Hello,

We build waste-to-energy plants and need about 20 refuse cranes a year. Each is an overhead crane with an orange-peel grab, working over the bunker day and night in duty class A8. It mixes the waste and feeds the furnace hoppers.

The rating is 12.5 t including the grab, with a nominal 8 m³ bite of waste at 0.9 t/m³. The runway rails are 31.5 m apart. You supply the runway too. It sits on our corbels, 6.4 m apart along 76.8 m, with their tops 1,180 mm below the rail head. The left wall is 1.25 m outside its rail, and the roof steel starts 4.0 m above rail level. The crane may weigh 65 t empty, and may sag by span/800 under the travelling load.

The pit floor is 36 m below the rails and the hopper rims are 7 m below. The grab's centre must cover 60 m along the pit and come within 3.7 m of either rail. From the farthest corner we need 45 t/h in the hoppers using half of each hour; the other half is for mixing. Every load must be weighed to 2%.

Hoppers block. The crane must clear their throats, 2.6 m across the hall by 1.0 m along it, without a rigging stop, in bites of up to 1.7 t of wet material.

The supply is 380 V, three-phase, 50 Hz, 195 kW. Controller and inverters stand in our electrical room. The air is dusty, damp and corrosive, so electrics need at least IP54. No load may drop if power fails. Fitters board from a landing at the hall's end, and walkways follow EN ISO 14122-3.

We assume you have a normal crane builder's shop and suppliers: machining, casting, forging, plate and section work, welding, sheet metal, gear cutting, moulding, hydraulics and electrical assembly.

Regards,
Plant engineering

# The design

**What the pit asks**

A full bite is 8 × 0.9 = 7.2 t, which leaves 5.3 t for the grab. The farthest cycle is a 30 m lift, 60 m of travel, the drop, and the way back. At 50 m/min of hoisting and 70 m/min of bridge travel, with 13 s to shut and 7 s to open, that is about 210 s with ramps, or 17 bites an hour. I take those speeds.

**A bridge that stays stiff at 31.5 m**

The hoist stands between two girders so that its ropes can fall freely. The small grab will hang outside the far girder, so I give that girder two thirds of the 25.3 t of trolley, grabs and waste: 166 kN.

Rolled beams are the simple choice. An HE 1000 B has 6.45 × 10⁹ mm⁴ and would sag about 80 mm, against 39 mm allowed. A welded box 1,450 mm deep and 750 mm wide, with 20 mm flanges and 8 mm webs, has 19.1 × 10⁹ mm⁴. It sags 166,000 × 31,500³ / (48 × 210,000 × 19.1 × 10⁹) = 27 mm. With its own weight it bends by about 1,900 kN m, which is 72 MPa.

Bare webs 1,410 mm high and 8 mm thick would buckle at only about twice this stress. Full diaphragms stand every 1,750 mm and an angle runs along each web. The rail lies midway between the webs, so short diaphragms carry it between the full ones. Apart from the angles, the girder is S355 plate, cut, bent and welded; 20 cranes a year pay for no special tooling.

Each girder end takes eight M24 bolts into its end carriage. The worst end reaction, about 226 kN, is 28 kN a bolt. Each row of bolts stands between two bulkheads, with a backing plate behind the web and a hand hole for the nuts.

Four 630 mm forged wheels run in sealed spherical roller bearings. The bearing pads are bored in line after welding, because welding would pull finished bores out of line. Shims then take up what the weldment measures. Two 7.5 kW gearmotors give 2 × 1,920 / 0.315 = 12 kN, and twice that briefly. That starts 63 t to full speed in about 4 s.

Under a 130 mm rail, the corbels leave 1,050 mm for the runway beam. A wheel load of about 23 t over 6.4 m stresses it to only 33 MPa.

**Four ropes and a scale**

Two ropes would need a simpler drum. At equal stress they grow from 22 to 31 mm, and the drum from 800 to 1,130 mm at the same ratio. The torque becomes 69 kN m. With four ropes it is 122.6 kN × 0.4 m = 49 kN m. A 132 kW motor through a 50:1 reducer gives 1,273 × 50 × 0.95 = 60 kN m, and the reducer is rated for 90. Four ropes also hold the grab square.

Each rope has 18 grooves: 14.3 for 36 m of lift, the rest for dead turns and a spare. The shell has 30 mm under the grooves, so a rope squeezes it with 30,700 / (25 × 30) = 41 MPa. At 2,560 mm it is too large for our lathe, so a drum maker supplies it. A barrel coupling joins it to the reducer and forgives small tilts of the welded bed. Guard bars 5 mm off the wound rope keep slack turns in their grooves when the grab lands.

The spring-applied brake holds 3,600 N m on the motor shaft, where the load asks 981 N m.

For weighing, a load pin at a fixed rope end would be cheapest to fit, but every rope here runs from drum to grab and has no fixed end. So the whole hoist stands on a frame on four 10 t load cells. Upright pins with 2 mm of play locate it without carrying weight. I estimate 7 t on the busiest cell.

**Biting into refuse**

A rope-closed grab needs no power cable, but its closing ropes lift it while it bites, and only 52 kN of weight holds it down. I choose an electro-hydraulic grab. Four tines would each need to be about 1.1 m wide to cover as much of the bowl; six need about 750 mm and enter the waste more easily.

Each tine has a 125 mm cylinder at 230 bar: 282 kN. Its shortest lever, with the grab shut, is 260 mm, which gives 73 kN m, or about 34 kN at the tip. Six cylinders take 28 litres to shut. A 90 cm³ pump at 1,470 rpm gives 132 l/min, so that takes 13 s. The pump is power-regulated to stay within its 30 kW motor, so a hard bite takes longer. Check valves hold the tines if power fails.

The cylinders push up on the crown and the tines pull down on the tank. The column between them carries 1,600 kN. With three windows cut out, its 20 mm wall keeps 27,100 mm², or 59 MPa. The pivot pins are 80 mm, of 42CrMo4, in greased bronze bushes at about 25 MPa.

A tine is a box of cut and rolled plate. Only its tip is cast: 120 a year justify a sand pattern but not forging dies. The tip is 42CrMo4, welded with preheat and hardened at the point.

**A small grab for blocked hoppers**

Changing grabs on the main ropes would be the rigging stop the brief forbids. So the trolley carries a second, two-shell grab on its own twin-rope hoist, parked in a cage behind the far girder. It measures 2.24 m across its shells at the widest point of their swing, and 0.74 m over its pins. Full, it weighs about 2.65 t and asks 7.8 kN m of a drum drive that gives 9.6. Two 300 × 300 × 12 outriggers carry the overhang. Roughly 5 t at 1.5 m is 75 kN m, or 30 MPa.

**Getting power to the grabs**

One festoon runs along the left wall and a second along the bridge. The main grab's cable winds on a reel chained to the rope drum with equal sprockets, so cable and ropes pay out together. The small grab's cable winds on its own hoist drum.

**Building and keeping it running**

The runway goes up first. Then the girders are bolted between the carriages, the trolley is lifted on complete with its hoist, and the grabs are hung last. For wheel changes, jacking screws draw the bearing capsules and an oil port frees the wheel. The grab's motor is wider than the column's windows, so it comes out through the top once the head frame's eight bolts are undone. I accept that slower job for a protected motor.

**Against the brief**

- 12.5 t: met, 49 of 60 kN m.
- 8 m³: missed. I estimate 6.8 m³ between the shut tines and the tank, so a full bite must bulge out between the tines. The whole bowl, with the circle of its pivots, must grow by about 6% each way, as 6.8 × 1.06³ = 8.1 m³. The grab already weighs its 5.3 t, so the added plate must be saved elsewhere, and volume and weight are to be checked.
- Depth: met. The open tips reach 40.6 m below the rails. At the top of the lift the shut grab hangs 5.4 m below them, clear of the hopper rims.
- Coverage: met. The bridge travels 66.7 m, and the grab's centre comes within 2.7 m of the left rail and 3.3 m of the right.
- 45 t/h in half an hour: met, about 52 t/h even with bites of 6.1 t.
- Sag: met, 27 mm. The girders have no camber, so their own 15 mm adds to the slope the trolley climbs.
- 65 t: met on an estimate of 56 t, to be weighed.
- Roof: met. The highest part, the wall brackets, ends at 3.52 m, under the 4.0 m allowed.
- Left wall: met. The festoon's moving carriers clear it by 0.52 m.
- Hopper throats: met, 2.24 × 0.74 m in 2.6 × 1.0 m.
- Bites of 1.7 t: the hoist carries them, but the shells hold only about 0.7 m³ between their cheeks, so most wet material comes out in lighter bites. A full 1.7 t would need 2.4 t/m³. How dense is your material? The shells must be sized for it, as far as the throat allows. At 2.5 × 0.9 m they would hold about 0.7 × (2.5 / 2.24)² × 0.9 / 0.74 = 1.06 m³, so anything under 1.6 t/m³ would still come out in lighter bites.
- 195 kW: met. The motors' nameplates add up to 194.5 kW and the lights take 1.2 kW more, but the main and small grabs don't work together, and the hoist needs only 107 of its 132 kW. That leaves 158 kW at the shafts, or about 177 kW from the supply with the lights and motors of 90% efficiency.
- Power failure: met by springs and check valves. The main brake holds 3,600 N m against 981, and the small grab's 2.65 t hang on a 3.2 t hoist with a brake motor.
- IP54: main drives are IP55 and the grab motor IP65. Some other parts have no rating yet, among them the small grab's hoist and power pack and the ventilated cabinet: to be tested.
- Weighing: to 2% is to be tested for the main grab, and missed for the small one, whose hoist stands off the weighing frame and has only an overload switch. That hoist needs load cells of its own, and the same test. Its ropes fall 10 mm outside its foot bolts, but its own 660 kg at 290 mm outweigh 2,650 kg at 10 mm, so cells in line with these bolts stay loaded. Their frame and guides have to be worked out.
- A8 fatigue life: not shown, and to be tested. Before release, the welds of runway, girders, end carriages, trolley and grabs and the corners of the column's windows have to be worked out for A8's load cycles, and ropes, bearings and gears for their life.
- Boarding: met, by a self-closing gate with a safety switch.
- EN ISO 14122-3: missed, at the trolley's step. The top rails stand 1.10 to 1.14 m above the decks; posts 1 m high would leave the lowest at 0.96 m, against 1.10 m. The festoon posts narrow the walkway to 582 mm, and to 538 mm beside the cabinet's roof, but only over short lengths, where 500 mm is allowed. The trolley's walkway side lies 1.23 m above the walkway's deck, so it has rails too, and a toe board as far as the electrical box, which closes the rest. The opening at the step, 590 mm wide, still needs a self-closing gate. The festoon's cables come down in it and leave about 420 mm clear. Cables, tow post or box have to be moved until 500 mm stay clear beside the open gate.

The cage reaches 0.6 m past the bridge's buffers. With runway stops 0.5 m from the runway's end, as at the other end, it would run 0.1 m past that end and could crush someone. So the stops there stand 1.6 m in, and the cage halts 1.0 m short of the runway's end. That leaves 66.7 m of travel.

The model that follows doesn't have the trolley's gate, the larger bowl and shells or the small hoist's load cells yet. The gate and the fatigue sums hold up the release of the whole crane, the others only that of the two grabs and the small hoist.

design.py (build123d, millimetres) builds the pieces and their assembly, and ends with product, the parts list, where each made piece names the folder of its shop programs. Part 1 of 6:

FILE: design.py
"""Refuse crane, 12.5 t x 31.5 m: box-girder bridge, weighing trolley, six-tine 8 m3 grab and an auxiliary clamshell."""

import functools
import math
from types import SimpleNamespace as Sizes

from build123d import *


SEAM = 0.1  # degrees left open where a rolled shell is welded
LEAD_IN = 1  # chamfer on shaft ends and bores

# Runway. Heights of runway, bridge and trolley count from the top of the runway rail.
RAIL_LEVEL = 7350  # above the tips of the open grab
SPAN = 31500
BEAM_LENGTH, BEAM_COUNT, RUNWAY_START = 12800, 6, -8500
RUNWAY_END = RUNWAY_START + BEAM_COUNT * BEAM_LENGTH
BEAM_TOP, BEAM_BOTTOM, BEAM_WIDTH, BEAM_FLANGE, BEAM_WEB = -130, -1180, 450, 20, 12
BEAM_RIBS, BEAM_CLIPS, WALL_BRACKETS = 10, 6, 2  # to each beam
QU80 = Sizes(head=80, crown=35, web=32, foot=130, toe=20, height=130)  # YB/T 5055
A55 = Sizes(head=55, crown=25, web=31, foot=150, toe=12, height=65)  # DIN 536

# Girders
GAUGE = 4250
GIRDER_TOP, GIRDER_BOTTOM, GIRDER_WIDTH = 380, -1070, 750
FLANGE, WEB, WEB_FACE = 20, 8, 345  # two plate thicknesses, and a web's outer face from the girder's middle
SPLICE, WEB_SPLICE = 5500, 5850  # butt welds of flanges and webs on each side of mid-span
TAPER_START, TAPER_ANGLE, TAPER_RADIUS = 13400, 25, 300
STATION_PITCH = 1750  # diaphragms, brackets, stanchions and festoon posts
STATIONS = [-15000 + k * STATION_PITCH for k in range(18)]
SHORT_DIAPHRAGM, SHORT_STATIONS = 320, [STATIONS[0], *[x + k * STATION_PITCH / 3 for x in STATIONS[:-1] for k in (1, 2)], STATIONS[-1]]
STIFFENER, STIFFENER_WALL, STIFFENER_LEVEL, STIFFENER_LENGTH = 60, 6, -20, 5600
JOINT_PLATE, JOINT_BOLT_Y, JOINT_BOLT_Z, JOINT_LEVELS = 25, 400, (125, 190, 255, 320), (-115, 420)
BULKHEAD_PITCH, BACKING_HEIGHT, HAND_HOLE = 140, 300, (110, 260)  # each row of bolts stands between two bulkheads

# Wheel sets: tread and flange, axle seat, sealed spherical roller bearing, capsule and gearmotor
LONG = Sizes(tread=630, flange=680, groove=110, width=150, hub=200, disc=50, rim=530, seat=120, bearing=(100, 180, 55), side=180, web=12, pad=25,
             spigot=210, cap=290, circle=254, bolt=16, land=80, stub=60, key=(18, 11, 140), gearbox=185, motor=(300, 260, 640), top=420)
CROSS = Sizes(tread=400, flange=440, groove=75, width=110, hub=150, disc=40, rim=320, seat=85, bearing=(70, 125, 38), side=130, web=10, pad=20,
              spigot=150, cap=220, circle=188, bolt=12, land=60, stub=50, key=(14, 9, 125), gearbox=180, motor=(190, 200, 480), top=247)
GEARBOX_GAP, TORQUE_EYE, TORQUE_OFFSET, ENCODER_HOLES = 20, 100, 80, 136
SHIM, JACK_SCREW, OIL_PORT = 1, 10, 6

# End carriages
WHEELBASE, CARRIAGE_LENGTH, CARRIAGE_BOTTOM, CARRIAGE_TOP, CARRIAGE_COVER = 6600, 7500, 60, 720, 15
END_PLATE, BUFFER_LEVEL, BUFFER, TROLLEY_BUFFER = 25, 500, 200, 125
GIRDER_END = SPAN / 2 - LONG.side - JOINT_PLATE
STOP_SETBACKS, STOP_RIBS = (500, 1600), (10, 440)  # the far stops keep the cage 1 m inside the runway's end
BRIDGE_REACH = CARRIAGE_LENGTH / 2 + END_PLATE + BUFFER
BRIDGE_RANGE = [RUNWAY_START + STOP_SETBACKS[0] + BRIDGE_REACH, RUNWAY_END - STOP_SETBACKS[1] - BRIDGE_REACH]

# Walkway, lights and festoons
WALK_ROOT = -GAUGE / 2 - WEB_FACE
WALK_WIDTH, PLATFORM_WIDTH, DECK_LEVEL, DECK = 730, 1280, -340, 5
PLATFORM_LENGTH, WALK_SECTION, WALK_SECTIONS, LAST_BRACKET = 5700, 3900, 5, 4700
PLATFORM_START, DECK_NOTCH = WALK_SECTIONS * WALK_SECTION / 2, (600, 35)
GATE_GAP, GATE_HINGE, GATE_TUBE = 800, 35, 30  # the crane is boarded from a landing at the hall's end
TREAD, TREAD_X, TREAD_RISE = (400, 150, 10), 10400, (GIRDER_TOP - DECK_LEVEL) / 3  # from the platform up to the parked trolley
TOE_BOARD, STANCHION, HANDRAIL, HANDRAIL_BORE, HANDRAIL_LEVELS = 6, 40, 33.7, 27.3, (780, 260)  # 1120 and 600 above the deck, as on the trolley
HANGER_FOOT = (160, 100, 10)
LAMPS, SIGNAL_X, HANGER_TOP, LAMP_TOP, SIGNAL_TOP, HANGER_OFFSET = (-7500, -3200, 1250), -750, 350, -600, -860, 35
POST, POST_Y, POST_FOOT, ARM_HEIGHT = 80, WALK_ROOT - 80, 60, 60
IPE120 = Sizes(height=120, width=64, web=4.4, flange=6.3)
HN400 = Sizes(height=400, width=200, web=8, flange=13)  # GB/T 11263
TRACK_Y, TRACK_LEVEL, TRACK_START, TRACK_LENGTH = -2400, 2330, -15400, 6040
LOOPS, LOOP_PITCH, LOOP_SAG = 10, 1240, 1170
FEED_X, FEED_LEVEL, FEED_LOOPS, FEED_PITCH, FEED_SAG, FEED_TOW_Y = -16400, 2600, 20, 3605, 1440, -3560
FEED_START, WALL_BRACKET, WALL_BRACKET_WALL, WALL_BRACKET_CAP = -7850, (200, 400), 10, 8
FEED_SIDE_X, FEED_CROSSING = -16050, -2880  # the cables run beside the end carriage, and cross it behind the gearmotor
SADDLE, SADDLE_DROP = 160, 280  # the saddle's radius is four cable diameters
WALL_GAP, SUPPLY_BOX, SUPPLY_DROP = 600, 250, 900
CABINET = Sizes(length=1600, depth=500, height=680, x=-11180, y=-3670, z=250, facing=1)
CASE_SHEET, CASE_LIP, PANEL_OFFSET, PANEL = 2, 30, 20, 6

# Trolley, from the middle of its wheelbase
TROLLEY_X, TROLLEY_TRAVEL, TROLLEY_WHEELBASE = -4500, 25500, 3000
TROLLEY_AXLE = GIRDER_TOP + A55.height + CROSS.tread / 2
SIDE_START, SIDE_END, SIDE_BOTTOM, SIDE_TOP, SIDE_COVER = -1750, 2400, 490, 880, 12
TROLLEY_TOP = SIDE_TOP + SIDE_COVER
CROSS_BEAM, CROSS_BEAM_WALL, CROSS_BEAM_X, CROSS_BEAM_TOP = 300, 12, 1000, 870
GUARD_POST, GUARD_XS, GUARD_LEVELS, TOW_X = 60, (-1710, 2340), (2012, 1492), 1690
GUARD_BAYS, EDGE_BEAM = 3, (80, 120)
NEAR_POSTS = (-460, 790, 1620)  # on the walkway side; the box's door stays free between the last two
BOX = Sizes(length=740, depth=300, height=480, x=1200, y=-1850, z=TROLLEY_TOP, facing=-1)  # its door faces the walkway
CELL_Y, CELL_HEIGHT, CELL_PAD, CELL_BOLTS, GUIDE_PIN, GUIDE_PLAY, GUIDE_X = 1500, 70, 20, 160, 50, 2, 130
FRAME_TUBE, FRAME_START, FRAME_END, FRAME_TIES, BED = 200, -1700, 2050, (-1520, 1480, 1850), 25
FRAME_BOTTOM = CROSS_BEAM_TOP + 2 * CELL_PAD + CELL_HEIGHT
BED_TOP = FRAME_BOTTOM + FRAME_TUBE + BED

# Hoist
ROPE, DRUM_PITCH_D, DRUM_TUBE, DRUM_WALL, DRUM_LENGTH, DRUM_FLANGE = 22, 800, 778, 30, 2560, 940
DRUM_RIM = (813, 22)  # the ends keep the tube's full size for the flanges' welds
DRUM_X, SHAFT_HEIGHT = 120, 430
DRUM_Z = BED_TOP + SHAFT_HEIGHT
LIFT_UP, LIFT_DOWN = 2700, 33300  # 36 m of lift takes 14.3 turns, and leaves 2.7 dead turns and one spare groove
GROOVE_PITCH, GROOVES, WOUND_TURNS, GROOVE_DEPTH, RIDGE = 25, 18, 16, 8, (12, 3)  # a ridge's width at its foot and top
BAY_START, CLAMP_OFFSET = 65, 575  # the two ropes of a sling wind toward each other; their bays count from the sling
ROPE_GUARD, ROPE_GUARD_LENGTH, ROPE_GUARD_GAP, ROPE_GUARD_ANGLES, GUARD_BAR, GUARD_STAY_Y = 60, 2400, 5, (178, -40), (30, 450), 1040
COUPLING = Sizes(flange=650, spigot=450, circle=600, bolts=8, plate=25)  # barrel coupling
DISC_Y, HUB_START, HUB_END, HUB_D, OUTPUT_D, STUB_D = 1100, 1070, 1330, 280, 180, 130
PEDESTAL_Y, PEDESTAL = -1500, 20
STAGES = ((400, 4), (290, 4), (210, 3.125))  # centre distance and ratio, from the drum back
SHAFT_XS = [DRUM_X - sum(a for a, _ in STAGES[:k]) for k in range(4)]
REDUCER_Y, REDUCER_WIDTH = 1400, 500
REDUCER_FEET = [(x, y) for x in (-1060, 380) for y in (-50, REDUCER_WIDTH + 50)]
MOTOR_Y, MOTOR_HEIGHT, MOTOR_FEET = 930, 315, [(x, y) for x in (-254, 254) for y in (-216, -724)]  # IEC 315 L
BRAKE_Y, BRAKE_DRUM, BRAKE_WIDTH, THRUSTER_X, BRAKE_FEET = 1190, 500, 210, -485, [(x, y) for x in (-330, 330) for y in (-70, 70)]
REEL_X, REEL_Z, REEL_START, REEL_WIDTH, REEL_CHEEK, REEL_SHAFT = 1080, 1700, -70, 690, 920, 60
REEL_BEARINGS, PILLOW_HEIGHT, PILLOW_BOLTS, SLIP_RING_Y = (-1200, 700), 70, 184, 130  # UCP212
CHAIN_Y, SPROCKET, DOG_HOLE, DOG = -1380, 292, 10.5, 8  # each sprocket's screw reaches into a hole of its shaft

# Grab, from its axis and the level of the open tips. A path is a start, a heading and steps: a straight, or (radius, angle to the left).
GRAB_X, TINES = TROLLEY_X + DRUM_X - DRUM_PITCH_D / 2, range(30, 360, 60)
TANK, TANK_WALL, TANK_BOTTOM, TANK_TOP, LID, LID_D = 914, 12, 1170, 1745, 25, 1040
FLOOR, FLOOR_DISH, DRAIN, DRAIN_HOLE = 8, 50, 60, 30
LID_TOP = TANK_TOP + LID
COLUMN, COLUMN_WALL, COLLAR, COLLAR_WALL, COLLAR_BOTTOM, CROWN_LEVEL, CROWN = 720, 20, 840, 10, 2480, 2725, 25
WINDOWS, WINDOW_ANGLE, WINDOW_LEVELS, WINDOW_CORNER = (0, 120, 240), 46, (1850, 2380), 80
SIGHT_GLASS, SAMPLE_SCREW, SIGHT_ANGLE = 1440, 1230, 295
TANK_RIB, TANK_RIBS, CROWN_RING_LEVEL = 20, [a + b for a in WINDOWS for b in (30, 60, 90)], 2540
HEAD_LEVEL, HEAD_X, HEAD_Y, HEAD_TOP, HEAD_PLATE, LUG = CROWN_LEVEL + CROWN, 1000, 1300, 2885, 25, 25
HEAD_BOLTS = [Vector(455, 0).rotate(Axis.Z, a + b) for a in (60, 120, 240, 300) for b in (-15, 15)]
HEAD_DRAIN, HEAD_DRAIN_INSET = 50, 65  # a hole in each corner of the head frame's tray
PIVOT, ROD_EYE, BARREL_EYE, TINE_SWING = Vector(640, 1310), Vector(880, 1550), Vector(510, 2620), 68
PIVOT_PIN, EYE_PIN, BOSS, BOSS_LENGTH, BUSH, BUSH_COLLAR, EYE_WIDTH, EYE_BOSS = 80, 70, 150, 236, 100, 7, 80, 110
BUSH_GRIP, BUSH_PLAY = 0.09, 0.2  # a bore closes by the grip when its bush is pressed in
FORK, EYE_FORK = BOSS_LENGTH + 2 * BUSH_COLLAR + 1, EYE_WIDTH + 1
TINE_WIDTH, CHEEK, SHELL, BACK, WING, TIP_LENGTH, TINE_VENT = 220, 10, 12, 10, 6, 280, 30
BELLY_RADIUS, BELLY_CENTRE = 660, Vector(1650, 935)
BACK_PATH = ((760, 1805), 7, [815, (870, -97), (2600, -17)])
BACK_OPENING = 300  # the cylinder enters the tine here
FOLD_LINE, FOLD_ANGLE, FOLD_RADIUS, FOLD_GROWTH = 45, 3.5, 30, 0.53  # the cheeks close in toward the tip
WING_ROOT, WING_RULING = Vector(1860, 375, 1577), Vector(0.62, -1, 0.4)
WING_PATH = ((0, 0), 29.5, [20, (680, -20.6), (680, -43.4), 500])  # the two arcs meet at the cheek's crease
CYLINDER = Sizes(bore=125, outside=150, rod=90, barrel=800, pin=EYE_PIN, eye=130, width=EYE_WIDTH, length=(ROD_EYE - BARREL_EYE).length, stroke=380)
CYLINDER.guard = Sizes(width=184, front=95, depth=160, corner=75, span=(200, 840), bolts=(320, 720))
GALLERIES, MANIFOLD_LEVELS, MANIFOLD_WIDTH, MANIFOLD_FOOT = (455, 525), (2490, 2575), 316, 18  # the closing and the opening gallery, from the axis
BRANCHES, FEED_PORT = (-136, -96, -56, -16, 96, 136), 40  # along a gallery: the port of each tine's hose, and of the feed
MANIFOLD_BOLTS, NIPPLE = ((520, -50), (520, 50)), 95
HOSE_LOOPS, HOSE_RUNS, HOSE_BEND = (2140, 2090), (2295, 2270, 2245), 100
VALVE_ANGLE, VALVE_RADIUS, FILTER_ANGLE, FILTER_RADIUS, SENSOR_ANGLE, MOTOR_CIRCLE = 240, 270, 325, 445, 120, 350
CABLE_X, CABLE_LEVEL, GRAB_CABLE = 680, 2450, 34
KEEPER, KEEPER_DEPTH, KEEPER_WIDTH, KEEPER_BOLTS, PIN_NOSE = 8, 8, 40, 56, 20  # DIN 15058 axle holder
PIN_PLAY, KEEPER_SLOT, SLOT_RADIUS = 0.1, KEEPER + 0.4, 0.5
SLING_Y, SHACKLE_X, SHACKLE_Z, SHACKLE_PIN, SHACKLE_PLAY = (HEAD_Y - LUG) / 2, 385, 2860, 36, 0.5
RING_Z, RING_RADIUS, RING_STRAIGHT, RING_WIRE, ROCKER_PIN = 3910, 100, 100, 36, 60
LINK_WIRE, LINK_PITCH, LINK_RADIUS, LINKS = 28, 112, 34, 8
SOCKET_Z, SOCKET_HEIGHT, SOCKET_ROPES = RING_Z + RING_STRAIGHT + RING_RADIUS - (RING_WIRE + ROCKER_PIN) / 2, 210, 105
ROCKER_HEIGHT, ROCKER_EDGE, WEDGE_SOCKET, ROPE_CLIP = 160, 50, 250, 45

# Cage and auxiliary clamshell; the clamshell counts from the level of its hinges.
CAGE_X, CAGE_Y, CAGE_LENGTH, CAGE_WIDTH, CAGE_BOTTOM, CAGE_POST, CAGE_BAR, CAGE_TIE = -140, 3700, 2700, 1700, -1900, 100, 60, -600
CAGE_BEAM, GUIDE_WIDTH, GUIDE_TOP = 200, 420, -1530
CAGE_TOP = CROSS_BEAM_TOP - CROSS_BEAM - CAGE_BEAM
WINCH_BASE, WINCH_HEIGHT, WINCH_DRUM, WINCH_ROPE, WINCH_BEAM_Y = CROSS_BEAM_TOP + BED, 400, 600, 12, 500
CABLE_BAY, ROPE_BAY, WINCH_RIM, WINCH_FLANGE = 380, 310, 10, 660  # each bay takes 22 turns in one layer, and the lift needs 19
WINCH_CHEEK, WINCH_FALL = CABLE_BAY / 2 + ROPE_BAY + 2 * WINCH_RIM + 1, 210
WINCH_FEET = [(x, y) for x in (-650, 650) for y in (-290, 290)]
CLAM_Z, CLAM_TOP, CLAM_DEPTH, CLAM_PLATE, SCOOP_WIDTH, SCOOP_PLATE, SCOOP_SWING = -1740, 930, 470, 12, 700, 10, 66.8
CLAM_HINGE, CLAM_ROD_EYE, CLAM_BARREL_EYE, CLAM_PIN, CLAM_TUBE, CLAM_BUSH = Vector(330, 0), Vector(560, 120), Vector(330, 760), 50, 90, 60
SCOOP_PATH = ((970, -630), 80, [590, (150, 14), 300, (100, 56), 200])
SMALL_CYLINDER = Sizes(bore=80, outside=95, rod=45, barrel=520, pin=CLAM_PIN, eye=90, width=60, length=(CLAM_ROD_EYE - CLAM_BARREL_EYE).length, stroke=320)
SMALL_CYLINDER.guard = Sizes(width=124, front=68, depth=100, corner=10, span=(220, 520), bolts=(270, 470))

# Switchgear and sensors: width, height and depth; two M6 screws stand in ears beside each
CONTACTOR, SUPPLY, SWITCH, TERMINALS, SENSOR = (160, 210, 200), (90, 130, 130), (70, 140, 110), (260, 300, 200), (60, 60, 60)
REMOTE_IO, SAFETY_RELAY, STARTER, SMALL_STARTER, BREAKER = (100, 120, 110), (45, 120, 110), (90, 200, 170), (70, 200, 150), (36, 90, 110)
EAR = 8
FEEDER, POWER_LEAD, SIGNAL_LEAD, CONTROL_WIRE, FEED_HOSE, HOSE, SMALL_HOSE = 40, 16, 10, 5, 44, 20, 12  # diameters of cables and hoses
BOARD, BOARD_HOLES, STANDOFF, CELL_TERMINALS = (140, 100, 1.6), (130, 90), 14, 18

S355, S235, CRMO, DC01, BRONZE = "structural steel S355", "mild steel S235", "alloy steel 42CrMo4", "steel DC01", "phosphor bronze"
YELLOW, RED, SLATE, GREY, BLUE, BLACK, STEEL, ZINC = "#d9a520 paint", "#c23a28 paint", "#56666e paint", "#b4bdb8 paint", "#35607f paint", "blackened steel", "steel", "zinc steel"
SIDES = (-1, 1)
X, Y, Z = Vector(1, 0, 0), Vector(0, 1, 0), Vector(0, 0, 1)
CUT = Mode.SUBTRACT
ON_BASE = (Align.CENTER, Align.CENTER, Align.MIN)
PIECES, PLACES = {}, {}


def title(make):
    return make.__name__[5:].replace("_", " ").capitalize()


def made(material, finish, **words):
    """Enters a piece that the shop makes in the parts list."""
    def enter(make):
        PIECES[title(make)] = {"folder": make.__name__[5:], "material": material, "finish": finish, **words}
        return functools.cache(make)
    return enter


def bought(name, finish=None, kg=None, **words):
    """Enters a bought part in the parts list."""
    def enter(make):
        PIECES[title(make)] = {"bought": name, **({"finish": finish, "material": "steel"} if finish else {}), **({"grams": kg * 1000} if kg else {}), **words}
        return functools.cache(make)
    return enter


def thread(d, start, end, male=False):
    return {"male": male, "d": d, "pitch": {6: 1, 8: 1.25, 10: 1.5, 12: 1.75, 16: 2, 20: 2.5, 22: 1.5, 24: 3, 36: 4, 42: 2}[d], "from": list(start), "to": list(end)}


def polar(radius, angle):
    return Vector(radius, 0).rotate(Axis.Z, angle)


def frame(origin, x_dir=X, z_dir=Z):
    return Location(Plane(origin=origin, x_dir=x_dir, z_dir=z_dir))


def walk(path, offset=0, parts=2):
    """For each step of a path, its points and headings at even intervals, offset to the left."""
    (point, heading, steps), rows = path, []
    point = Vector(point)
    for step in steps:
        if isinstance(step, tuple):
            radius = math.copysign(step[0], step[1])
            centre = point + polar(radius, heading + 90)
            row = [(centre - polar(radius, (h := heading + step[1] * k / parts) + 90), h) for k in range(parts + 1)]
        else:
            row = [(point + polar(step * k / parts, heading), heading) for k in range(parts + 1)]
        point, heading = row[-1]
        rows.append([(p + polar(offset, h + 90), h) for p, h in row])
    return rows


def trace(path, offset=0):
    """The lines and arcs of a path."""
    return [Edge.make_three_point_arc(a, b, c) if isinstance(step, tuple) else Edge.make_line(a, c) for step, ((a, _), (b, _), (c, _)) in zip(path[2], walk(path, offset))]


def lines(*points):
    return [Edge.make_line(a, b) for a, b in zip(points, points[1:])]


def band(path, thickness):
    """The section of a bent plate, which lies to the left of its path."""
    near, far = trace(path), trace(path, thickness)
    return Face(Wire([*near, *lines(near[-1] @ 1, far[-1] @ 1), *far, *lines(far[0] @ 0, near[0] @ 0)]))


def shell_path(d, seam_angle):
    return (tuple(polar(d / 2, seam_angle + SEAM / 2)), seam_angle + SEAM / 2 + 90, [(d / 2, 360 - SEAM)])


def sector(radius, middle, angle):
    return Face(Wire.make_polygon([(0, 0), *[polar(radius, middle + s * angle / 2) for s in SIDES]]))


def nose(start, centre, radius, end):
    """From start, anticlockwise round an eye, to end."""
    def touch(point, way):
        away = Vector(point) - centre
        return math.degrees(math.atan2(away.Y, away.X) + way * math.acos(radius / away.length))
    first = touch(start, 1)
    sweep_angle = (touch(end, -1) - first) % 360
    a, b, c = (centre + polar(radius, first + sweep_angle * k / 2) for k in range(3))
    return [*lines(start, a), Edge.make_three_point_arc(a, b, c), *lines(c, end)]


def block(x0, x1, y0, y1, z0, z1):
    return Solid.make_box(abs(x1 - x0), abs(y1 - y0), abs(z1 - z0), Plane((min(x0, x1), min(y0, y1), min(z0, z1))))


def rod(d, way, start, end, through=(0, 0, 0)):
    return Solid.make_cylinder(d / 2, abs(end - start), Plane(Vector(through) + way * min(start, end), z_dir=way))


def plate(length, width, thickness, holes=()):
    """A rectangular plate on z = 0; holes are (x, y, diameter)."""
    with BuildPart() as part:
        with BuildSketch():
            Rectangle(length, width)
            for x, y, d in holes:
                with Locations((x, y)):
                    Circle(d / 2, mode=CUT)
        extrude(amount=thickness)
    return part.part


def shaped(corners, thickness, holes=()):
    """A plate with straight edges on z = 0; holes are (x, y, diameter)."""
    with BuildPart() as part:
        with BuildSketch():
            Polygon(*corners, align=None)
            for x, y, d in holes:
                with Locations((x, y)):
                    Circle(d / 2, mode=CUT)
        extrude(amount=thickness, dir=Z)
    return part.part


def disc(outside, bore, thickness, holes=()):
    """A disc, ring or length of round tube on z = 0."""
    with BuildPart() as part:
        with BuildSketch():
            Circle(outside / 2)
            for x, y, d in [*holes, *([(0, 0, bore)] if bore else [])]:
                with Locations((x, y)):
                    Circle(d / 2, mode=CUT)
        extrude(amount=thickness)
    return part.part


def hollow_section(width, height, wall, length):
    """EN 10210 hollow section from z = 0."""
    with BuildPart() as part:
        with BuildSketch():
            RectangleRounded(width, height, 1.5 * wall)
            RectangleRounded(width - 2 * wall, height - 2 * wall, 0.5 * wall, mode=CUT)
        extrude(amount=length)
    return part.part


def folded(path, thickness, length):
    with BuildPart() as part:
        extrude(band(path, thickness), amount=length, dir=Z)
    return part.part


def turned(outside, inside=()):
    """A round piece along z, from rows (diameter, from, to) in rising order, with a lead-in on every outer corner."""
    start, end = outside[0][1], outside[-1][2]
    corners = [Vector(d / 2, z) for d, *zs in outside for z in zs]
    corners += [Vector(d / 2, z) for d, *zs in reversed(inside or [(0, start, end)]) for z in reversed(zs)]
    points = []
    for before, here, after in zip(corners[-1:] + corners, corners, corners[1:] + corners[:1]):
        broken = here.X > 0 and (here - before).cross(after - here).Z > 0
        points += [here + (p - here).normalized() * LEAD_IN for p in (before, after)] if broken else [here]
    with BuildPart() as part:
        with BuildSketch(Plane.XZ):
            Polygon(*points, align=None)
        revolve(axis=Axis.Z)
    return part.part


def ring(radius, straight, wire):
    """An oval link in the xz plane, its lower arc about the origin."""
    with BuildPart() as part:
        for z, way in ((0, 1), (straight, -1)):
            with BuildSketch(Plane.XY.offset(z)):
                with Locations((radius, 0)):
                    Circle(wire / 2)
            revolve(axis=Axis((0, 0, z), Y * way), revolution_arc=180)
        with GridLocations(2 * radius, 0, 2, 1):
            Cylinder(wire / 2, straight, align=ON_BASE)
    return part.part


def hex_bolt(d, length):
    flats, head = {6: (10, 4), 10: (16, 6.4), 12: (18, 7.5), 16: (24, 10), 20: (30, 12.5), 24: (36, 15)}[d]
    with BuildPart() as part:
        with BuildSketch():
            RegularPolygon(flats / 2, 6, major_radius=False)
        extrude(amount=head)
        add(rod(d, Z, -length, 0))
    return part.part


# Bolts and nuts

@bought("ISO4017 M24x90")
def make_girder_bolt():
    return hex_bolt(24, 90)


@bought("ISO4017 M24x70")
def make_machine_bolt():
    return hex_bolt(24, 70)


@bought("ISO4017 M24x50")
def make_head_bolt():
    return hex_bolt(24, 50)


@bought("ISO4017 M20x50")
def make_foot_bolt():
    return hex_bolt(20, 50)


@bought("ISO4017 M16x45")
def make_flange_bolt():
    return hex_bolt(16, 45)


@bought("ISO4017 M12x35")
def make_cap_bolt():
    return hex_bolt(12, 35)


@bought("ISO4017 M10x20")
def make_keeper_bolt():
    return hex_bolt(10, 20)


@bought("ISO4017 M6x16")
def make_small_bolt():
    return hex_bolt(6, 16)


@bought("ISO4017 M24x100")
def make_tow_bolt():
    return hex_bolt(24, 100)


@bought("all-metal lock nut ISO 7042, M24", ZINC, 0.12, threads=[thread(24, (0, 0, 0), (0, 0, 24))])
def make_lock_nut():
    with BuildPart() as part:
        with BuildSketch():
            RegularPolygon(18, 6, major_radius=False)
            Circle(12, mode=CUT)
        extrude(amount=24)
    return part.part


# Runway

BEAM_INSIDE = BEAM_TOP - BEAM_BOTTOM - 2 * BEAM_FLANGE
CLIP, STOP_PLATE = 25, 20


def rail(size, length):
    half = [(size.foot / 2, 0), (size.foot / 2, size.toe), (size.foot / 2 - 20, size.toe), (size.web / 2, 1.6 * size.toe), (size.web / 2, size.height - size.crown - 6),
            (size.head / 2, size.height - size.crown), (size.head / 2, size.height - 5), (size.head / 2 - 5, size.height)]
    return shaped(half + [(-x, y) for x, y in reversed(half)], length)


def clip(size, foot):
    """Welded beside the rail; its nose bears on the rail's foot."""
    return shaped([(0, 0), (foot, 0), (foot, 12), (25, size.toe + 20), (-14, size.toe + 20), (-14, size.toe), (0, size.toe)], CLIP)


def stop_face(size, width, height):
    gap, top = size.foot / 2 + 10, size.height + 10
    half = [(gap, top), (gap, 0), (width / 2, 0), (width / 2, height)]
    return shaped(half + [(-x, y) for x, y in reversed(half)], STOP_PLATE)


@made(S355, SLATE)
def make_runway_web():
    return plate(BEAM_LENGTH, BEAM_INSIDE, BEAM_WEB)


@made(S355, SLATE)
def make_runway_flange():
    return plate(BEAM_LENGTH, BEAM_WIDTH, BEAM_FLANGE)


@made(S355, SLATE)
def make_runway_rib():
    return shaped([(30, 0), (200, 0), (200, BEAM_INSIDE), (30, BEAM_INSIDE), (0, BEAM_INSIDE - 30), (0, 30)], BEAM_WEB)


@bought("crane rail QU80, 12.8 m", STEEL, 815)
def make_runway_rail():
    return rail(QU80, BEAM_LENGTH)


@made(S355, SLATE)
def make_runway_clip():
    return clip(QU80, 80)


@made(S355, SLATE)
def make_runway_stop():
    return stop_face(QU80, 340, 980)


@made(S355, SLATE)
def make_runway_stop_gusset():
    return shaped([(0, 0), (440, 0), (440, 40), (40, 750), (0, 750)], STOP_PLATE)


# Wheel sets, about the axle, with +z outboard

def wheel(size):
    half, flange = size.width / 2, size.flange / 2
    side = [(size.seat / 2, half - LEAD_IN), (size.seat / 2 + LEAD_IN, half), (size.hub / 2, half), (size.hub / 2 + 12, size.disc / 2), (size.rim / 2 - 12, size.disc / 2), (size.rim / 2, half),
            (flange, half), (flange, size.groove / 2), (size.tread / 2, size.groove / 2)]
    with BuildPart() as part:
        with BuildSketch(Plane.XZ) as sketch:
            Polygon(*side, *[(r, -z) for r, z in reversed(side)], align=None)
            chamfer([v for v in sketch.vertices() if abs(abs(v.Y) - size.disc / 2) < 0.01], 8)  # the forging's fillets
        revolve(axis=Axis.Z)
        add(rod(OIL_PORT, X, 0, size.hub / 2 + 12, Z * (half - 15)), mode=CUT)  # oil under pressure frees a worn wheel from its axle
    return part.part


def bearing_face(size):
    return size.side + size.pad + SHIM


def stub_start(size):
    return bearing_face(size) + size.pad + GEARBOX_GAP


def axle(size, driven):
    """The wheel's seat is 0.09 tight and the journals 0.02; both kinds are tapped M16 at the inboard end."""
    journal, shoulder, end, half = size.bearing[0] + 0.02, bearing_face(size) - size.bearing[2], bearing_face(size), size.width / 2
    rows = [(journal, -end, -shoulder), (size.seat - 4, -shoulder, -half), (size.seat + 0.09, -half, half), (size.seat + 10, half, shoulder), (journal, shoulder, end)]
    if driven:
        rows = [(size.stub - 0.03, -stub_start(size) - size.gearbox + 2, -stub_start(size)), (size.land, -stub_start(size), -end), *rows]
    with BuildPart() as part:
        add(turned(rows))
        add(rod(16, Z, rows[0][1], rows[0][1] + 48), mode=CUT)
        if driven:  # DIN 6885 keyway
            with BuildSketch(Plane.YZ.offset(key_floor(size))):
                with Locations((0, -stub_start(size) - size.gearbox / 2)):
                    SlotOverall(size.key[2], size.key[0], rotation=90)
            extrude(amount=size.key[1], mode=CUT)
    return part.part


def key_floor(size):
    return size.stub / 2 - {18: 7, 14: 5.5}[size.key[0]]


def capsule_holes(size):
    return [polar(size.circle / 2, a) for a in range(45, 360, 90)]


def capsule(size, open_end):
    """A cup for the outer ring, N7; its flange lies on a shim at z = 0, and two jacking screws draw it. Opposed shoulders locate the axle."""
    bore, outer, width = size.bearing
    inside = [(outer - 0.02, -width, 0), ((bore + outer) / 2 + 10, 0, 4), (size.land + 20 if open_end else 0, 4, size.pad)]
    with BuildPart() as part:
        add(turned([(size.spigot - 0.1, -width, 0), (size.cap, 0, size.pad)], inside))
        with Locations(*capsule_holes(size)):
            Cylinder(size.bolt / 2 + 0.75, size.pad, align=ON_BASE, mode=CUT)
        with GridLocations(size.circle, 0, 2, 1):
            Cylinder(JACK_SCREW / 2, size.pad, align=ON_BASE, mode=CUT)
        if open_end:
            with Locations(*[(0, s * ENCODER_HOLES / 2, size.pad) for s in SIDES]):
                Hole(3, 14)
    return part.part


def bearing_pad(size):
    return disc(size.cap + 10, size.spigot, size.pad, [(p.X, p.Y, size.bolt) for p in capsule_holes(size)])


def shim(size):
    """Picked from 0.5 to 2 mm after the weldment is measured, so that the bearings keep their end play and the wheels their gauge."""
    return disc(size.cap, size.spigot + 1, SHIM, [(p.X, p.Y, size.bolt + 2) for p in capsule_holes(size)])


def bearing_ring(size, inner):
    bore, outer, width = size.bearing
    middle = (bore + outer) / 2
    return turned([(middle - 0.1 if inner else outer, -width, 0)], [(bore if inner else middle, -width, 0)])


def parallel_key(size):
    with BuildPart() as part:
        with BuildSketch():
            SlotOverall(size.key[2], size.key[0])
        extrude(amount=size.key[1])
        chamfer(part.edges().filter_by(Plane.XY), 0.5)
    return part.part


def finned_motor(d, length):
    """A motor along z from 0: end shield, ribbed stator and fan cowl."""
    with BuildPart() as part:
        Cylinder(0.43 * d, length, align=ON_BASE)
        with BuildSketch(Plane.XY.offset(0.08 * length)):
            with PolarLocations(0.45 * d, 20):
                Rectangle(0.09 * d, 0.025 * d)
        extrude(amount=0.52 * length)
        add(rod(d, Z, 0.62 * length, length))
        chamfer(part.edges().group_by(Axis.Z)[-1], 0.06 * d)
    return part.part


def gearmotor(size):
    rise, d, length = size.motor
    eye = size.top + TORQUE_EYE
    with BuildPart() as part:
        with BuildSketch(Plane.XY.offset(4)):
            with Locations((rise / 2, 0)):
                RectangleRounded(rise + d + 40, d + 40, d / 3)
        extrude(amount=size.gearbox - 8)
        with BuildSketch(Plane.XY.offset(4)):  # torque lug
            with Locations((eye - 60, TORQUE_OFFSET)):
                SlotCenterToCenter(120, 70)
        extrude(amount=30)
        add(Pos(rise, 0, size.gearbox - 4) * finned_motor(d, length))
        add(block(rise - 65, rise + 65, 0, d / 2 + 60, size.gearbox + 70, size.gearbox + 230))  # terminal box
        add([rod(22, Z, 0, 40, (eye, TORQUE_OFFSET, 0)), rod(size.stub + 25.1, Z, 0, size.gearbox)], mode=CUT)
    return part.part


def hollow_shaft(size):
    with BuildPart() as part:
        add(turned([(size.stub + 25, 0, size.gearbox)], [(size.stub, 0, size.gearbox)]))
        add(block(0, key_floor(size) + size.key[1] + 0.3, -size.key[0] / 2, size.key[0] / 2, 0, size.gearbox), mode=CUT)
    return part.part


def buffer(d):
    with BuildPart() as part:
        Cylinder(d / 2, d, align=ON_BASE)
        chamfer(part.edges().group_by(Axis.Z)[-1], d / 10)
        add(rod(24, Z, -END_PLATE, 0))
    return part.part


LONG_DRIVE = "shaft-mounted helical gearmotor 380 V 7.5 kW 41:1 with brake, IP55"
CROSS_DRIVE = "shaft-mounted helical gearmotor 380 V 3 kW 36:1 with brake, IP55"
LONG_BEARING, CROSS_BEARING = "sealed spherical roller bearing BS2-2220-2RS", "sealed spherical roller bearing BS2-2214-2RS"
ENCODER = "absolute multiturn encoder 24 V Profinet with flange"


@bought("forged double-flanged crane wheel JB/T 6392, 630 x 150, 42CrMo4, hardened tread, bore 120 H6 with oil port", STEEL, 210, material=CRMO)
def make_bridge_wheel():
    return wheel(LONG)


@bought("forged double-flanged crane wheel JB/T 6392, 400 x 110, 42CrMo4, hardened tread, bore 85 H6 with oil port", STEEL, 84, material=CRMO)
def make_trolley_wheel():
    return wheel(CROSS)


@made(CRMO, STEEL)
def make_bridge_drive_axle():
    return axle(LONG, True)


@made(CRMO, STEEL)
def make_bridge_idle_axle():
    return axle(LONG, False)


@made(CRMO, STEEL)
def make_trolley_drive_axle():
    return axle(CROSS, True)


@made(CRMO, STEEL)
def make_trolley_idle_axle():
    return axle(CROSS, False)


@made(S355, ZINC)
def make_bridge_capsule():
    return capsule(LONG, False)


@made(S355, ZINC)
def make_bridge_open_capsule():
    return capsule(LONG, True)


@made(S355, ZINC)
def make_trolley_capsule():
    return capsule(CROSS, False)


@made(S355, ZINC)
def make_trolley_open_capsule():
    return capsule(CROSS, True)


@made(S355, YELLOW)
def make_bridge_bearing_pad():
    return bearing_pad(LONG)


@made(S355, YELLOW)
def make_trolley_bearing_pad():
    return bearing_pad(CROSS)


@made(DC01, STEEL)
def make_bridge_shim():
    return shim(LONG)


@made(DC01, STEEL)
def make_trolley_shim():
    return shim(CROSS)


@bought(LONG_BEARING, STEEL, 2.4)
def make_bridge_inner_ring():
    return bearing_ring(LONG, True)


@bought(LONG_BEARING, STEEL, 3.1)
def make_bridge_outer_ring():
    return bearing_ring(LONG, False)


@bought(CROSS_BEARING, STEEL, 0.8)
def make_trolley_inner_ring():
    return bearing_ring(CROSS, True)


@bought(CROSS_BEARING, STEEL, 1)
def make_trolley_outer_ring():
    return bearing_ring(CROSS, False)


@bought("radial shaft seal DIN 3760 80x100x10", "black rubber", 0.06, material="rubber NBR")
def make_bridge_seal():
    return disc(LONG.land + 20, LONG.land, 10)


@bought("radial shaft seal DIN 3760 60x80x10", "black rubber", 0.04, material="rubber NBR")
def make_trolley_seal():
    return disc(CROSS.land + 20, CROSS.land, 10)


@bought("parallel key DIN 6885 A 18x11x140", STEEL, 0.21)
def make_bridge_key():
    return parallel_key(LONG)


@bought("parallel key DIN 6885 A 14x9x125", STEEL, 0.12)
def make_trolley_key():
    return parallel_key(CROSS)


@bought(LONG_DRIVE, BLUE, 190)
def make_bridge_gearmotor():
    return gearmotor(LONG)


@bought(LONG_DRIVE, STEEL, 4.7)
def make_bridge_hollow_shaft():
    return hollow_shaft(LONG)


@bought(CROSS_DRIVE, BLUE, 90)
def make_trolley_gearmotor():
    return gearmotor(CROSS)


@bought(CROSS_DRIVE, STEEL, 3.3)
def make_trolley_hollow_shaft():
    return hollow_shaft(CROSS)


AXLE_WASHER, TORQUE_PLATE = 12, 20
TORQUE_PATH = ((-260, 0), 0, [200, (60, 90), 90])


@made(S355, ZINC)
def make_axle_washer():
    return disc(74, 17.5, AXLE_WASHER)


@made(S355, YELLOW)
def make_torque_bracket():
    with BuildPart() as part:
        extrude(band(TORQUE_PATH, TORQUE_PLATE), amount=60, both=True)
        add(rod(20, X, -TORQUE_PLATE, 0, (0, TORQUE_EYE, 0)), mode=CUT)
    return part.part


@bought("cellular polyurethane buffer 200 x 200, M24 stud", "black rubber", 5, material="foam", threads=[thread(24, (0, 0, 0), (0, 0, -END_PLATE), True)])
def make_bridge_buffer():
    return buffer(BUFFER)


@bought("cellular polyurethane buffer 125 x 125, M24 stud", "black rubber", 1.4, material="foam", threads=[thread(24, (0, 0, 0), (0, 0, -END_PLATE), True)])
def make_trolley_buffer():
    return buffer(TROLLEY_BUFFER)


@bought(ENCODER, GREY, 1.2)
def make_encoder():
    with BuildPart() as part:
        add(disc(ENCODER_HOLES + 18, 0, EAR, [(0, s * ENCODER_HOLES / 2, 6.6) for s in SIDES]))
        Cylinder(45, 90, align=ON_BASE)
        Cylinder(8.05, 60, align=ON_BASE, mode=CUT)
    return part.part


def encoder_shaft(size):
    """Its stud screws into the end of an axle until the collar seats."""
    return turned([(16, -50, -size.pad), (24, -size.pad, -1), (16, -1, 59.9)])


@bought(ENCODER, STEEL, 0.2, threads=[thread(16, (0, 0, -LONG.pad), (0, 0, -50), True)])
def make_bridge_encoder_shaft():
    return encoder_shaft(LONG)


@bought(ENCODER, STEEL, 0.2, threads=[thread(16, (0, 0, -CROSS.pad), (0, 0, -50), True)])
def make_trolley_encoder_shaft():
    return encoder_shaft(CROSS)


# End carriages

def wheel_web(size, length, height, axles, hand_holes, holes=()):
    """A carriage's web from x = 0 and y = 0, with room for the capsules; hand holes are (x, y, width, height)."""
    with BuildPart() as part:
        with BuildSketch():
            Rectangle(length, height, align=Align.MIN)
            with Locations(*axles):
                Circle(size.spigot / 2 + 2, mode=CUT)
            for x, y, wide, high in hand_holes:
                with Locations((x, y)):
                    SlotOverall(max(wide, high), min(wide, high), rotation=90 * (high > wide), mode=CUT)
            for x, y, d in holes:
                with Locations((x, y)):
                    Circle(d / 2, mode=CUT)
        extrude(amount=size.web)
    return part.part


CARRIAGE_HEIGHT, CARRIAGE_INSIDE = CARRIAGE_TOP - CARRIAGE_BOTTOM, 2 * (LONG.side - LONG.web)
CARRIAGE_AXLES = [((CARRIAGE_LENGTH + s * WHEELBASE) / 2, LONG.tread / 2 - CARRIAGE_BOTTOM) for s in SIDES]
JOINT_YS = [g * GAUGE / 2 + s * JOINT_BOLT_Y for g in SIDES for s in SIDES]
JOINT_MIDDLE = sum(JOINT_BOLT_Z) / len(JOINT_BOLT_Z)


def ear_holes(size, x=0, y=0):
    return [(x + s * (size[0] / 2 + 12), y, 6) for s in SIDES]


@made(S355, YELLOW)
def make_carriage_inner_web():
    return wheel_web(LONG, CARRIAGE_LENGTH, CARRIAGE_HEIGHT, CARRIAGE_AXLES, [], [(CARRIAGE_LENGTH / 2 + y, z - CARRIAGE_BOTTOM, 25) for y in JOINT_YS for z in JOINT_BOLT_Z])


@made(S355, YELLOW)
def make_carriage_outer_web():
    return wheel_web(LONG, CARRIAGE_LENGTH, CARRIAGE_HEIGHT, CARRIAGE_AXLES, [(CARRIAGE_LENGTH / 2 + y, JOINT_MIDDLE - CARRIAGE_BOTTOM, *HAND_HOLE) for y in JOINT_YS])


@made(S355, YELLOW)
def make_carriage_cover():
    return plate(CARRIAGE_LENGTH, 2 * LONG.side + 40, CARRIAGE_COVER, ear_holes(SENSOR))


@made(S355, YELLOW)
def make_carriage_floor():
    return plate(WHEELBASE - LONG.flange - 120, 2 * LONG.side, CARRIAGE_COVER)


@made(S355, YELLOW)
def make_carriage_bulkhead():
    return plate(CARRIAGE_INSIDE, CARRIAGE_HEIGHT, LONG.web, [(0, 0, 120)])


@made(S355, YELLOW)
def make_backing_plate():  # takes the pull of a row of girder bolts to its two bulkheads
    return plate(BULKHEAD_PITCH - LONG.web, BACKING_HEIGHT, JOINT_PLATE, [(0, z - JOINT_MIDDLE, 26) for z in JOINT_BOLT_Z])


def carriage_end(size, height, clearance, buffer_level):
    """Carries the buffer; its tongue sweeps the rail."""
    half = [(50, 10 - clearance), (90, 0), (size.side + 20, 0), (size.side + 20, height + 30)]
    return shaped(half + [(-x, y) for x, y in reversed(half)], END_PLATE, [(0, buffer_level, 24)])


@made(S355, YELLOW)
def make_carriage_end():
    return carriage_end(LONG, CARRIAGE_HEIGHT, CARRIAGE_BOTTOM, BUFFER_LEVEL - CARRIAGE_BOTTOM)



WEB_TOP, WEB_BOTTOM = GIRDER_TOP - FLANGE, GIRDER_BOTTOM + FLANGE
TAPER_RUN = (GIRDER_END - TAPER_START - TAPER_RADIUS * math.sin(math.radians(TAPER_ANGLE))) / math.cos(math.radians(TAPER_ANGLE))
TAPER_PATH = ((SPLICE, GIRDER_BOTTOM), 0, [TAPER_START - SPLICE, (TAPER_RADIUS, TAPER_ANGLE), TAPER_RUN])
TROLLEY_RAIL, RAIL_STOP = 10300, 70


@made(S355, YELLOW)
def make_middle_flange():
    return plate(2 * SPLICE, GIRDER_WIDTH, FLANGE)


@made(S355, YELLOW)
def make_top_end_flange():
    return plate(GIRDER_END - SPLICE, GIRDER_WIDTH, FLANGE)


@made(S355, YELLOW)
def make_bottom_end_flange():
    return folded(TAPER_PATH, FLANGE, GIRDER_WIDTH)


@made(S355, YELLOW)
def make_middle_web():
    return plate(2 * WEB_SPLICE, WEB_TOP - WEB_BOTTOM, WEB)


@made(S355, YELLOW)
def make_end_web():
    _, curve, slope = trace(TAPER_PATH, FLANGE)
    corner = slope @ 1 + polar(FLANGE * math.tan(math.radians(TAPER_ANGLE)), TAPER_ANGLE)
    with BuildPart() as part:
        with BuildSketch():
            Polygon((WEB_SPLICE, WEB_BOTTOM), curve @ 0, curve @ 1, corner, (GIRDER_END, WEB_TOP), (WEB_SPLICE, WEB_TOP), align=None)
        extrude(amount=WEB, dir=Z)
    return part.part


@made(S355, YELLOW)
def make_diaphragm():
    inside, height = 2 * (WEB_FACE - WEB), WEB_TOP - WEB_BOTTOM - 50  # it stops short of the tension flange
    with BuildPart() as part:
        with BuildSketch() as sketch:
            Rectangle(inside, height, align=(Align.CENTER, Align.MAX))
            chamfer(sketch.vertices(), 30)
            with Locations((0, -height / 2)):
                SlotOverall(760, 380, rotation=90, mode=CUT)
            with Locations(*[(s * inside / 2, STIFFENER_LEVEL - WEB_TOP + STIFFENER / 2) for s in SIDES]):
                Rectangle(2 * STIFFENER + 20, STIFFENER + 20, mode=CUT)
        extrude(amount=WEB)
    return part.part


@made(S355, YELLOW)
def make_short_diaphragm():  # reaches down to the web stiffeners, and carries the rail between the full ones
    return plate(2 * (WEB_FACE - WEB), SHORT_DIAPHRAGM, WEB)


@made(S235, YELLOW)
def make_web_stiffener():  # angle 60 x 60 x 6
    return shaped([(0, 0), (STIFFENER, 0), (STIFFENER, STIFFENER_WALL), (STIFFENER_WALL, STIFFENER_WALL), (STIFFENER_WALL, STIFFENER), (0, STIFFENER)], STIFFENER_LENGTH)


@made(S355, YELLOW)
def make_joint_plate():
    half, (low, high) = JOINT_BOLT_Y + (BULKHEAD_PITCH + LONG.web) / 2, JOINT_LEVELS
    return shaped([(-half, low), (half, low), (half, high), (-half, high)], JOINT_PLATE, [(s * JOINT_BOLT_Y, z, 25) for s in SIDES for z in JOINT_BOLT_Z])


@bought("crane rail DIN 536 A55, 10.3 m", STEEL, 328)
def make_trolley_rail():
    return rail(A55, TROLLEY_RAIL)


@made(S355, YELLOW)
def make_trolley_clip():
    return clip(A55, 130)


@made(S355, YELLOW)
def make_rail_stop():  # keeps the welded rail from creeping
    return plate(RAIL_STOP, A55.foot, STOP_PLATE)


@made(S355, YELLOW)
def make_trolley_stop():
    return stop_face(A55, 400, 620)


@made(S355, YELLOW)
def make_trolley_stop_gusset():
    return shaped([(0, 0), (200, 0), (200, 30), (30, 400), (0, 400)], STOP_PLATE)


# Walkway and lights

BRACKET, BRACKET_PAD, BRACKET_PAD_HEIGHT, TOE_RISE = 15, 10, 170, 100  # toe boards to EN ISO 14122-3
TOE_HEIGHT, TOE_LEVEL = TOE_RISE + DECK, DECK_LEVEL + (TOE_RISE - DECK) / 2
STANCHION_HEIGHT = HANDRAIL_LEVELS[0] + 20 - TOE_LEVEL + TOE_HEIGHT / 2
LAMP_PLATE, HOOD, SIGNAL_LEAD_X, SIGNAL_PATH = 8, 3, 60, ((-70, -120), 90, [111, (6, -90), 128, (6, -90), 111])


def bracket(reach):
    return shaped([(BRACKET_PAD, 0), (BRACKET_PAD, -150), (reach, -55), (reach, 0)], BRACKET)


def handrail(length):
    return disc(HANDRAIL, HANDRAIL_BORE, length)


@made(S235, YELLOW)
def make_bracket_pad():  # spreads a bracket's thrust over the thin web
    return plate(80, BRACKET_PAD_HEIGHT, BRACKET_PAD)


@made(S235, YELLOW)
def make_walkway_bracket():
    return bracket(WALK_WIDTH)


@made(S235, YELLOW)
def make_platform_bracket():
    return bracket(PLATFORM_WIDTH)


@made(S235, YELLOW)
def make_walkway_deck():  # chequer pattern left off
    return plate(WALK_SECTION, WALK_WIDTH, DECK)


@made(S235, YELLOW)
def make_platform_deck():  # runs on under the gearmotor to the end carriage; the girder's rising flange passes through the notch
    x, y = PLATFORM_LENGTH - DECK_NOTCH[0], -DECK_NOTCH[1]
    return shaped([(0, 0), (0, -PLATFORM_WIDTH), (PLATFORM_LENGTH, -PLATFORM_WIDTH), (PLATFORM_LENGTH, y), (x, y), (x, 0)], DECK)


@made(S235, YELLOW)
def make_walkway_toe_board():
    return plate(WALK_SECTION, TOE_HEIGHT, TOE_BOARD)


@made(S235, YELLOW)
def make_platform_toe_board():
    return plate(PLATFORM_LENGTH, TOE_HEIGHT, TOE_BOARD)


@made(S235, YELLOW)
def make_return_toe_board():
    return plate(PLATFORM_WIDTH - WALK_WIDTH, TOE_RISE, TOE_BOARD)


@made(S235, YELLOW)
def make_end_toe_board():
    return plate(PLATFORM_WIDTH - DECK_NOTCH[1], TOE_RISE, TOE_BOARD)


@made(S235, YELLOW)
def make_tread():
    return plate(*TREAD)


@made(S355, YELLOW)
def make_stanchion():
    return hollow_section(STANCHION, STANCHION, 4, STANCHION_HEIGHT)


@made(S235, YELLOW)
def make_stanchion_foot():  # spreads the pull of a hanging stanchion over the thin deck
    return plate(*HANGER_FOOT)


@made(S235, YELLOW)
def make_walkway_rail():
    return handrail(WALK_SECTION)


@made(S235, YELLOW)
def make_platform_rail():
    return handrail(PLATFORM_LENGTH)


@made(S235, YELLOW)
def make_return_rail():
    return handrail(PLATFORM_WIDTH - WALK_WIDTH + STANCHION)


@made(S235, YELLOW)
def make_gate_rail():
    return handrail(PLATFORM_LENGTH - GATE_GAP)


GATE = "self-closing safety gate EN ISO 14122-3, with clamp-on spring hinge and safety switch"
GATE_HEIGHT, GATE_KNUCKLES = HANDRAIL_LEVELS[0] - HANDRAIL_LEVELS[1], ((70, 100), (360, 390))

@bought(GATE, YELLOW, 4)
def make_gate_hinge():  # about the pivot, x toward the latch
    low, high, back = GATE_KNUCKLES[0][0], GATE_KNUCKLES[1][1], 10 - GATE_HINGE
    with BuildPart() as part:
        add([block(-GATE_HINGE - STANCHION - 10, back, GATE_TUBE / 2 - 10, GATE_TUBE / 2 + STANCHION, low, high), block(-GATE_HINGE, back, -70, GATE_TUBE / 2, low, high)])
        add([rod(56, Z, *levels) for levels in GATE_KNUCKLES])
        add([block(back, -GATE_TUBE / 2, -70, -40, GATE_HEIGHT / 2 - 20, GATE_HEIGHT / 2 + 20), block(-GATE_HINGE - 30, -GATE_HINGE, -50, -10, low, low + 90)])  # stop and switch
        add([block(-GATE_HINGE - STANCHION, -GATE_HINGE, GATE_TUBE / 2, GATE_TUBE / 2 + STANCHION, low, high), rod(GATE_TUBE + 0.2, Z, low, high)], mode=CUT)
    return part.part


@bought(GATE, YELLOW, 7)
def make_gate_leaf():  # opens inward, and shuts against the corner stanchion
    length = GATE_GAP - GATE_HINGE - STANCHION
    with BuildPart() as part:
        with BuildSketch(Plane.XZ):
            with Locations((0, 0), (0, GATE_HEIGHT / 2), (0, GATE_HEIGHT)):
                Rectangle(length, GATE_TUBE, align=(Align.MIN, Align.CENTER))
            with Locations((length, 0)):
                Rectangle(GATE_TUBE, GATE_HEIGHT, align=(Align.MAX, Align.MIN))
        extrude(amount=GATE_TUBE / 2, both=True)
        add([rod(GATE_TUBE, Z, -GATE_TUBE / 2, GATE_HEIGHT + GATE_TUBE / 2), rod(44, Z, GATE_KNUCKLES[0][1], GATE_KNUCKLES[1][0] - 0.5)])  # stile and spring barrel
    return part.part


def plug(outside, bore):
    return turned([(bore + 1.2, -15, 0), (outside - 1, 0, 3)], [(bore - 6, -15, 0), (0, 0, 3)])


@bought("soft tube plug for 33.7 x 3.2", "#d9a520 plastic", 0.005, material="TPE")
def make_rail_plug():
    return plug(HANDRAIL, HANDRAIL_BORE)


@made(S235, YELLOW)
def make_lamp_hanger():
    return handrail(HANGER_TOP - LAMP_TOP - LAMP_PLATE)


@made(S235, YELLOW)
def make_signal_hanger():
    return handrail(HANGER_TOP - SIGNAL_TOP)


@made(S235, YELLOW)
def make_hanger_handle():
    return handrail(300)


@made(S235, YELLOW)
def make_hanger_lug():  # holds a hanger to the toe board
    return shaped([(-45, 0), (45, 0), (45, -2 * HANGER_OFFSET), (-45, -2 * HANGER_OFFSET)], BRACKET, [(0, -HANGER_OFFSET, HANDRAIL)])


@made(S235, YELLOW)
def make_lamp_plate():
    return plate(160, 70, LAMP_PLATE, [(-55, 0, 11), (0, 0, 20), (55, 0, 11)])


@bought("floodlight 220 V 400 W with gear tray and damped yoke, IP65", "#77828a paint", 12, threads=[thread(10, (s * 55, 0, 0), (s * 55, 0, -18)) for s in SIDES])
def make_floodlight():
    with BuildPart() as part:
        add([block(-175, 175, -70, 70, -60, 0), rod(70, Z, -170, -60), block(-150, 150, -20, 20, -180, -170)])
        add([block(s * 140, s * 150, -20, 20, -290, -180) for s in SIDES])
        for z, length, width in ((-280, 340, 180), (-390, 400, 300)):
            with BuildSketch(Plane.XY.offset(z)):
                RectangleRounded(length, width, 30)
        loft()
        add([block(-175, 175, -125, 125, -390, -380), *[rod(10, Z, -18, 0, (s * 55, 0, 0)) for s in SIDES]], mode=CUT)
    return part.part


@made(S235, YELLOW)
def make_signal_hood():
    with BuildPart() as part:
        extrude(band(SIGNAL_PATH, HOOD), amount=195, both=True)
        add([rod(d, Y, -5, 5, (0, 0, z)) for z, d in ((-120, 11), (0, 11), (SIGNAL_LEAD_X, 16), (120, 11))], mode=CUT)
    return part.part


@bought("crane signal unit 220 V 40 W: horn and two red beacons", "#e8351f plastic", 3, material="PC", threads=[thread(10, (s * 120, 0, 0), (s * 120, 0, -22)) for s in SIDES])
def make_signal_unit():
    with BuildPart() as part:
        add([rod(90, Z, -310, -130, (x, 0, 0)) for x in (5, 125)])
        fillet(part.edges().group_by(Axis.Z)[0], 30)
        add([block(-185, 185, -60, 60, -130, 0), rod(40, Z, -200, -130, (-120, 0, 0))])
        add(Solid.make_cone(30, 62, 120, Plane((-120, 50, -225), z_dir=-Y)))
        add([rod(10, Z, -22, 0, (s * 120, 0, 0)) for s in SIDES], mode=CUT)
    return part.part


# Festoons

ARM_LEVEL = TRACK_LEVEL + IPE120.height
BRACE_FOOT, BRACE_HEAD = Vector(STATIONS[7], 0, 810), Vector(STATIONS[8], 0, 2350)
TOW_LUG, TOW_DROP, TOW_FLOAT = -GAUGE / 2 - GUARD_POST / 2 - TRACK_Y, 40, 60
CARRIAGE_ROOF = CARRIAGE_TOP + CARRIAGE_COVER
FEED_BEAM_LEVEL, WALL_BRACKET_REACH = FEED_LEVEL + IPE120.height, WALL_GAP + HN400.width / 2
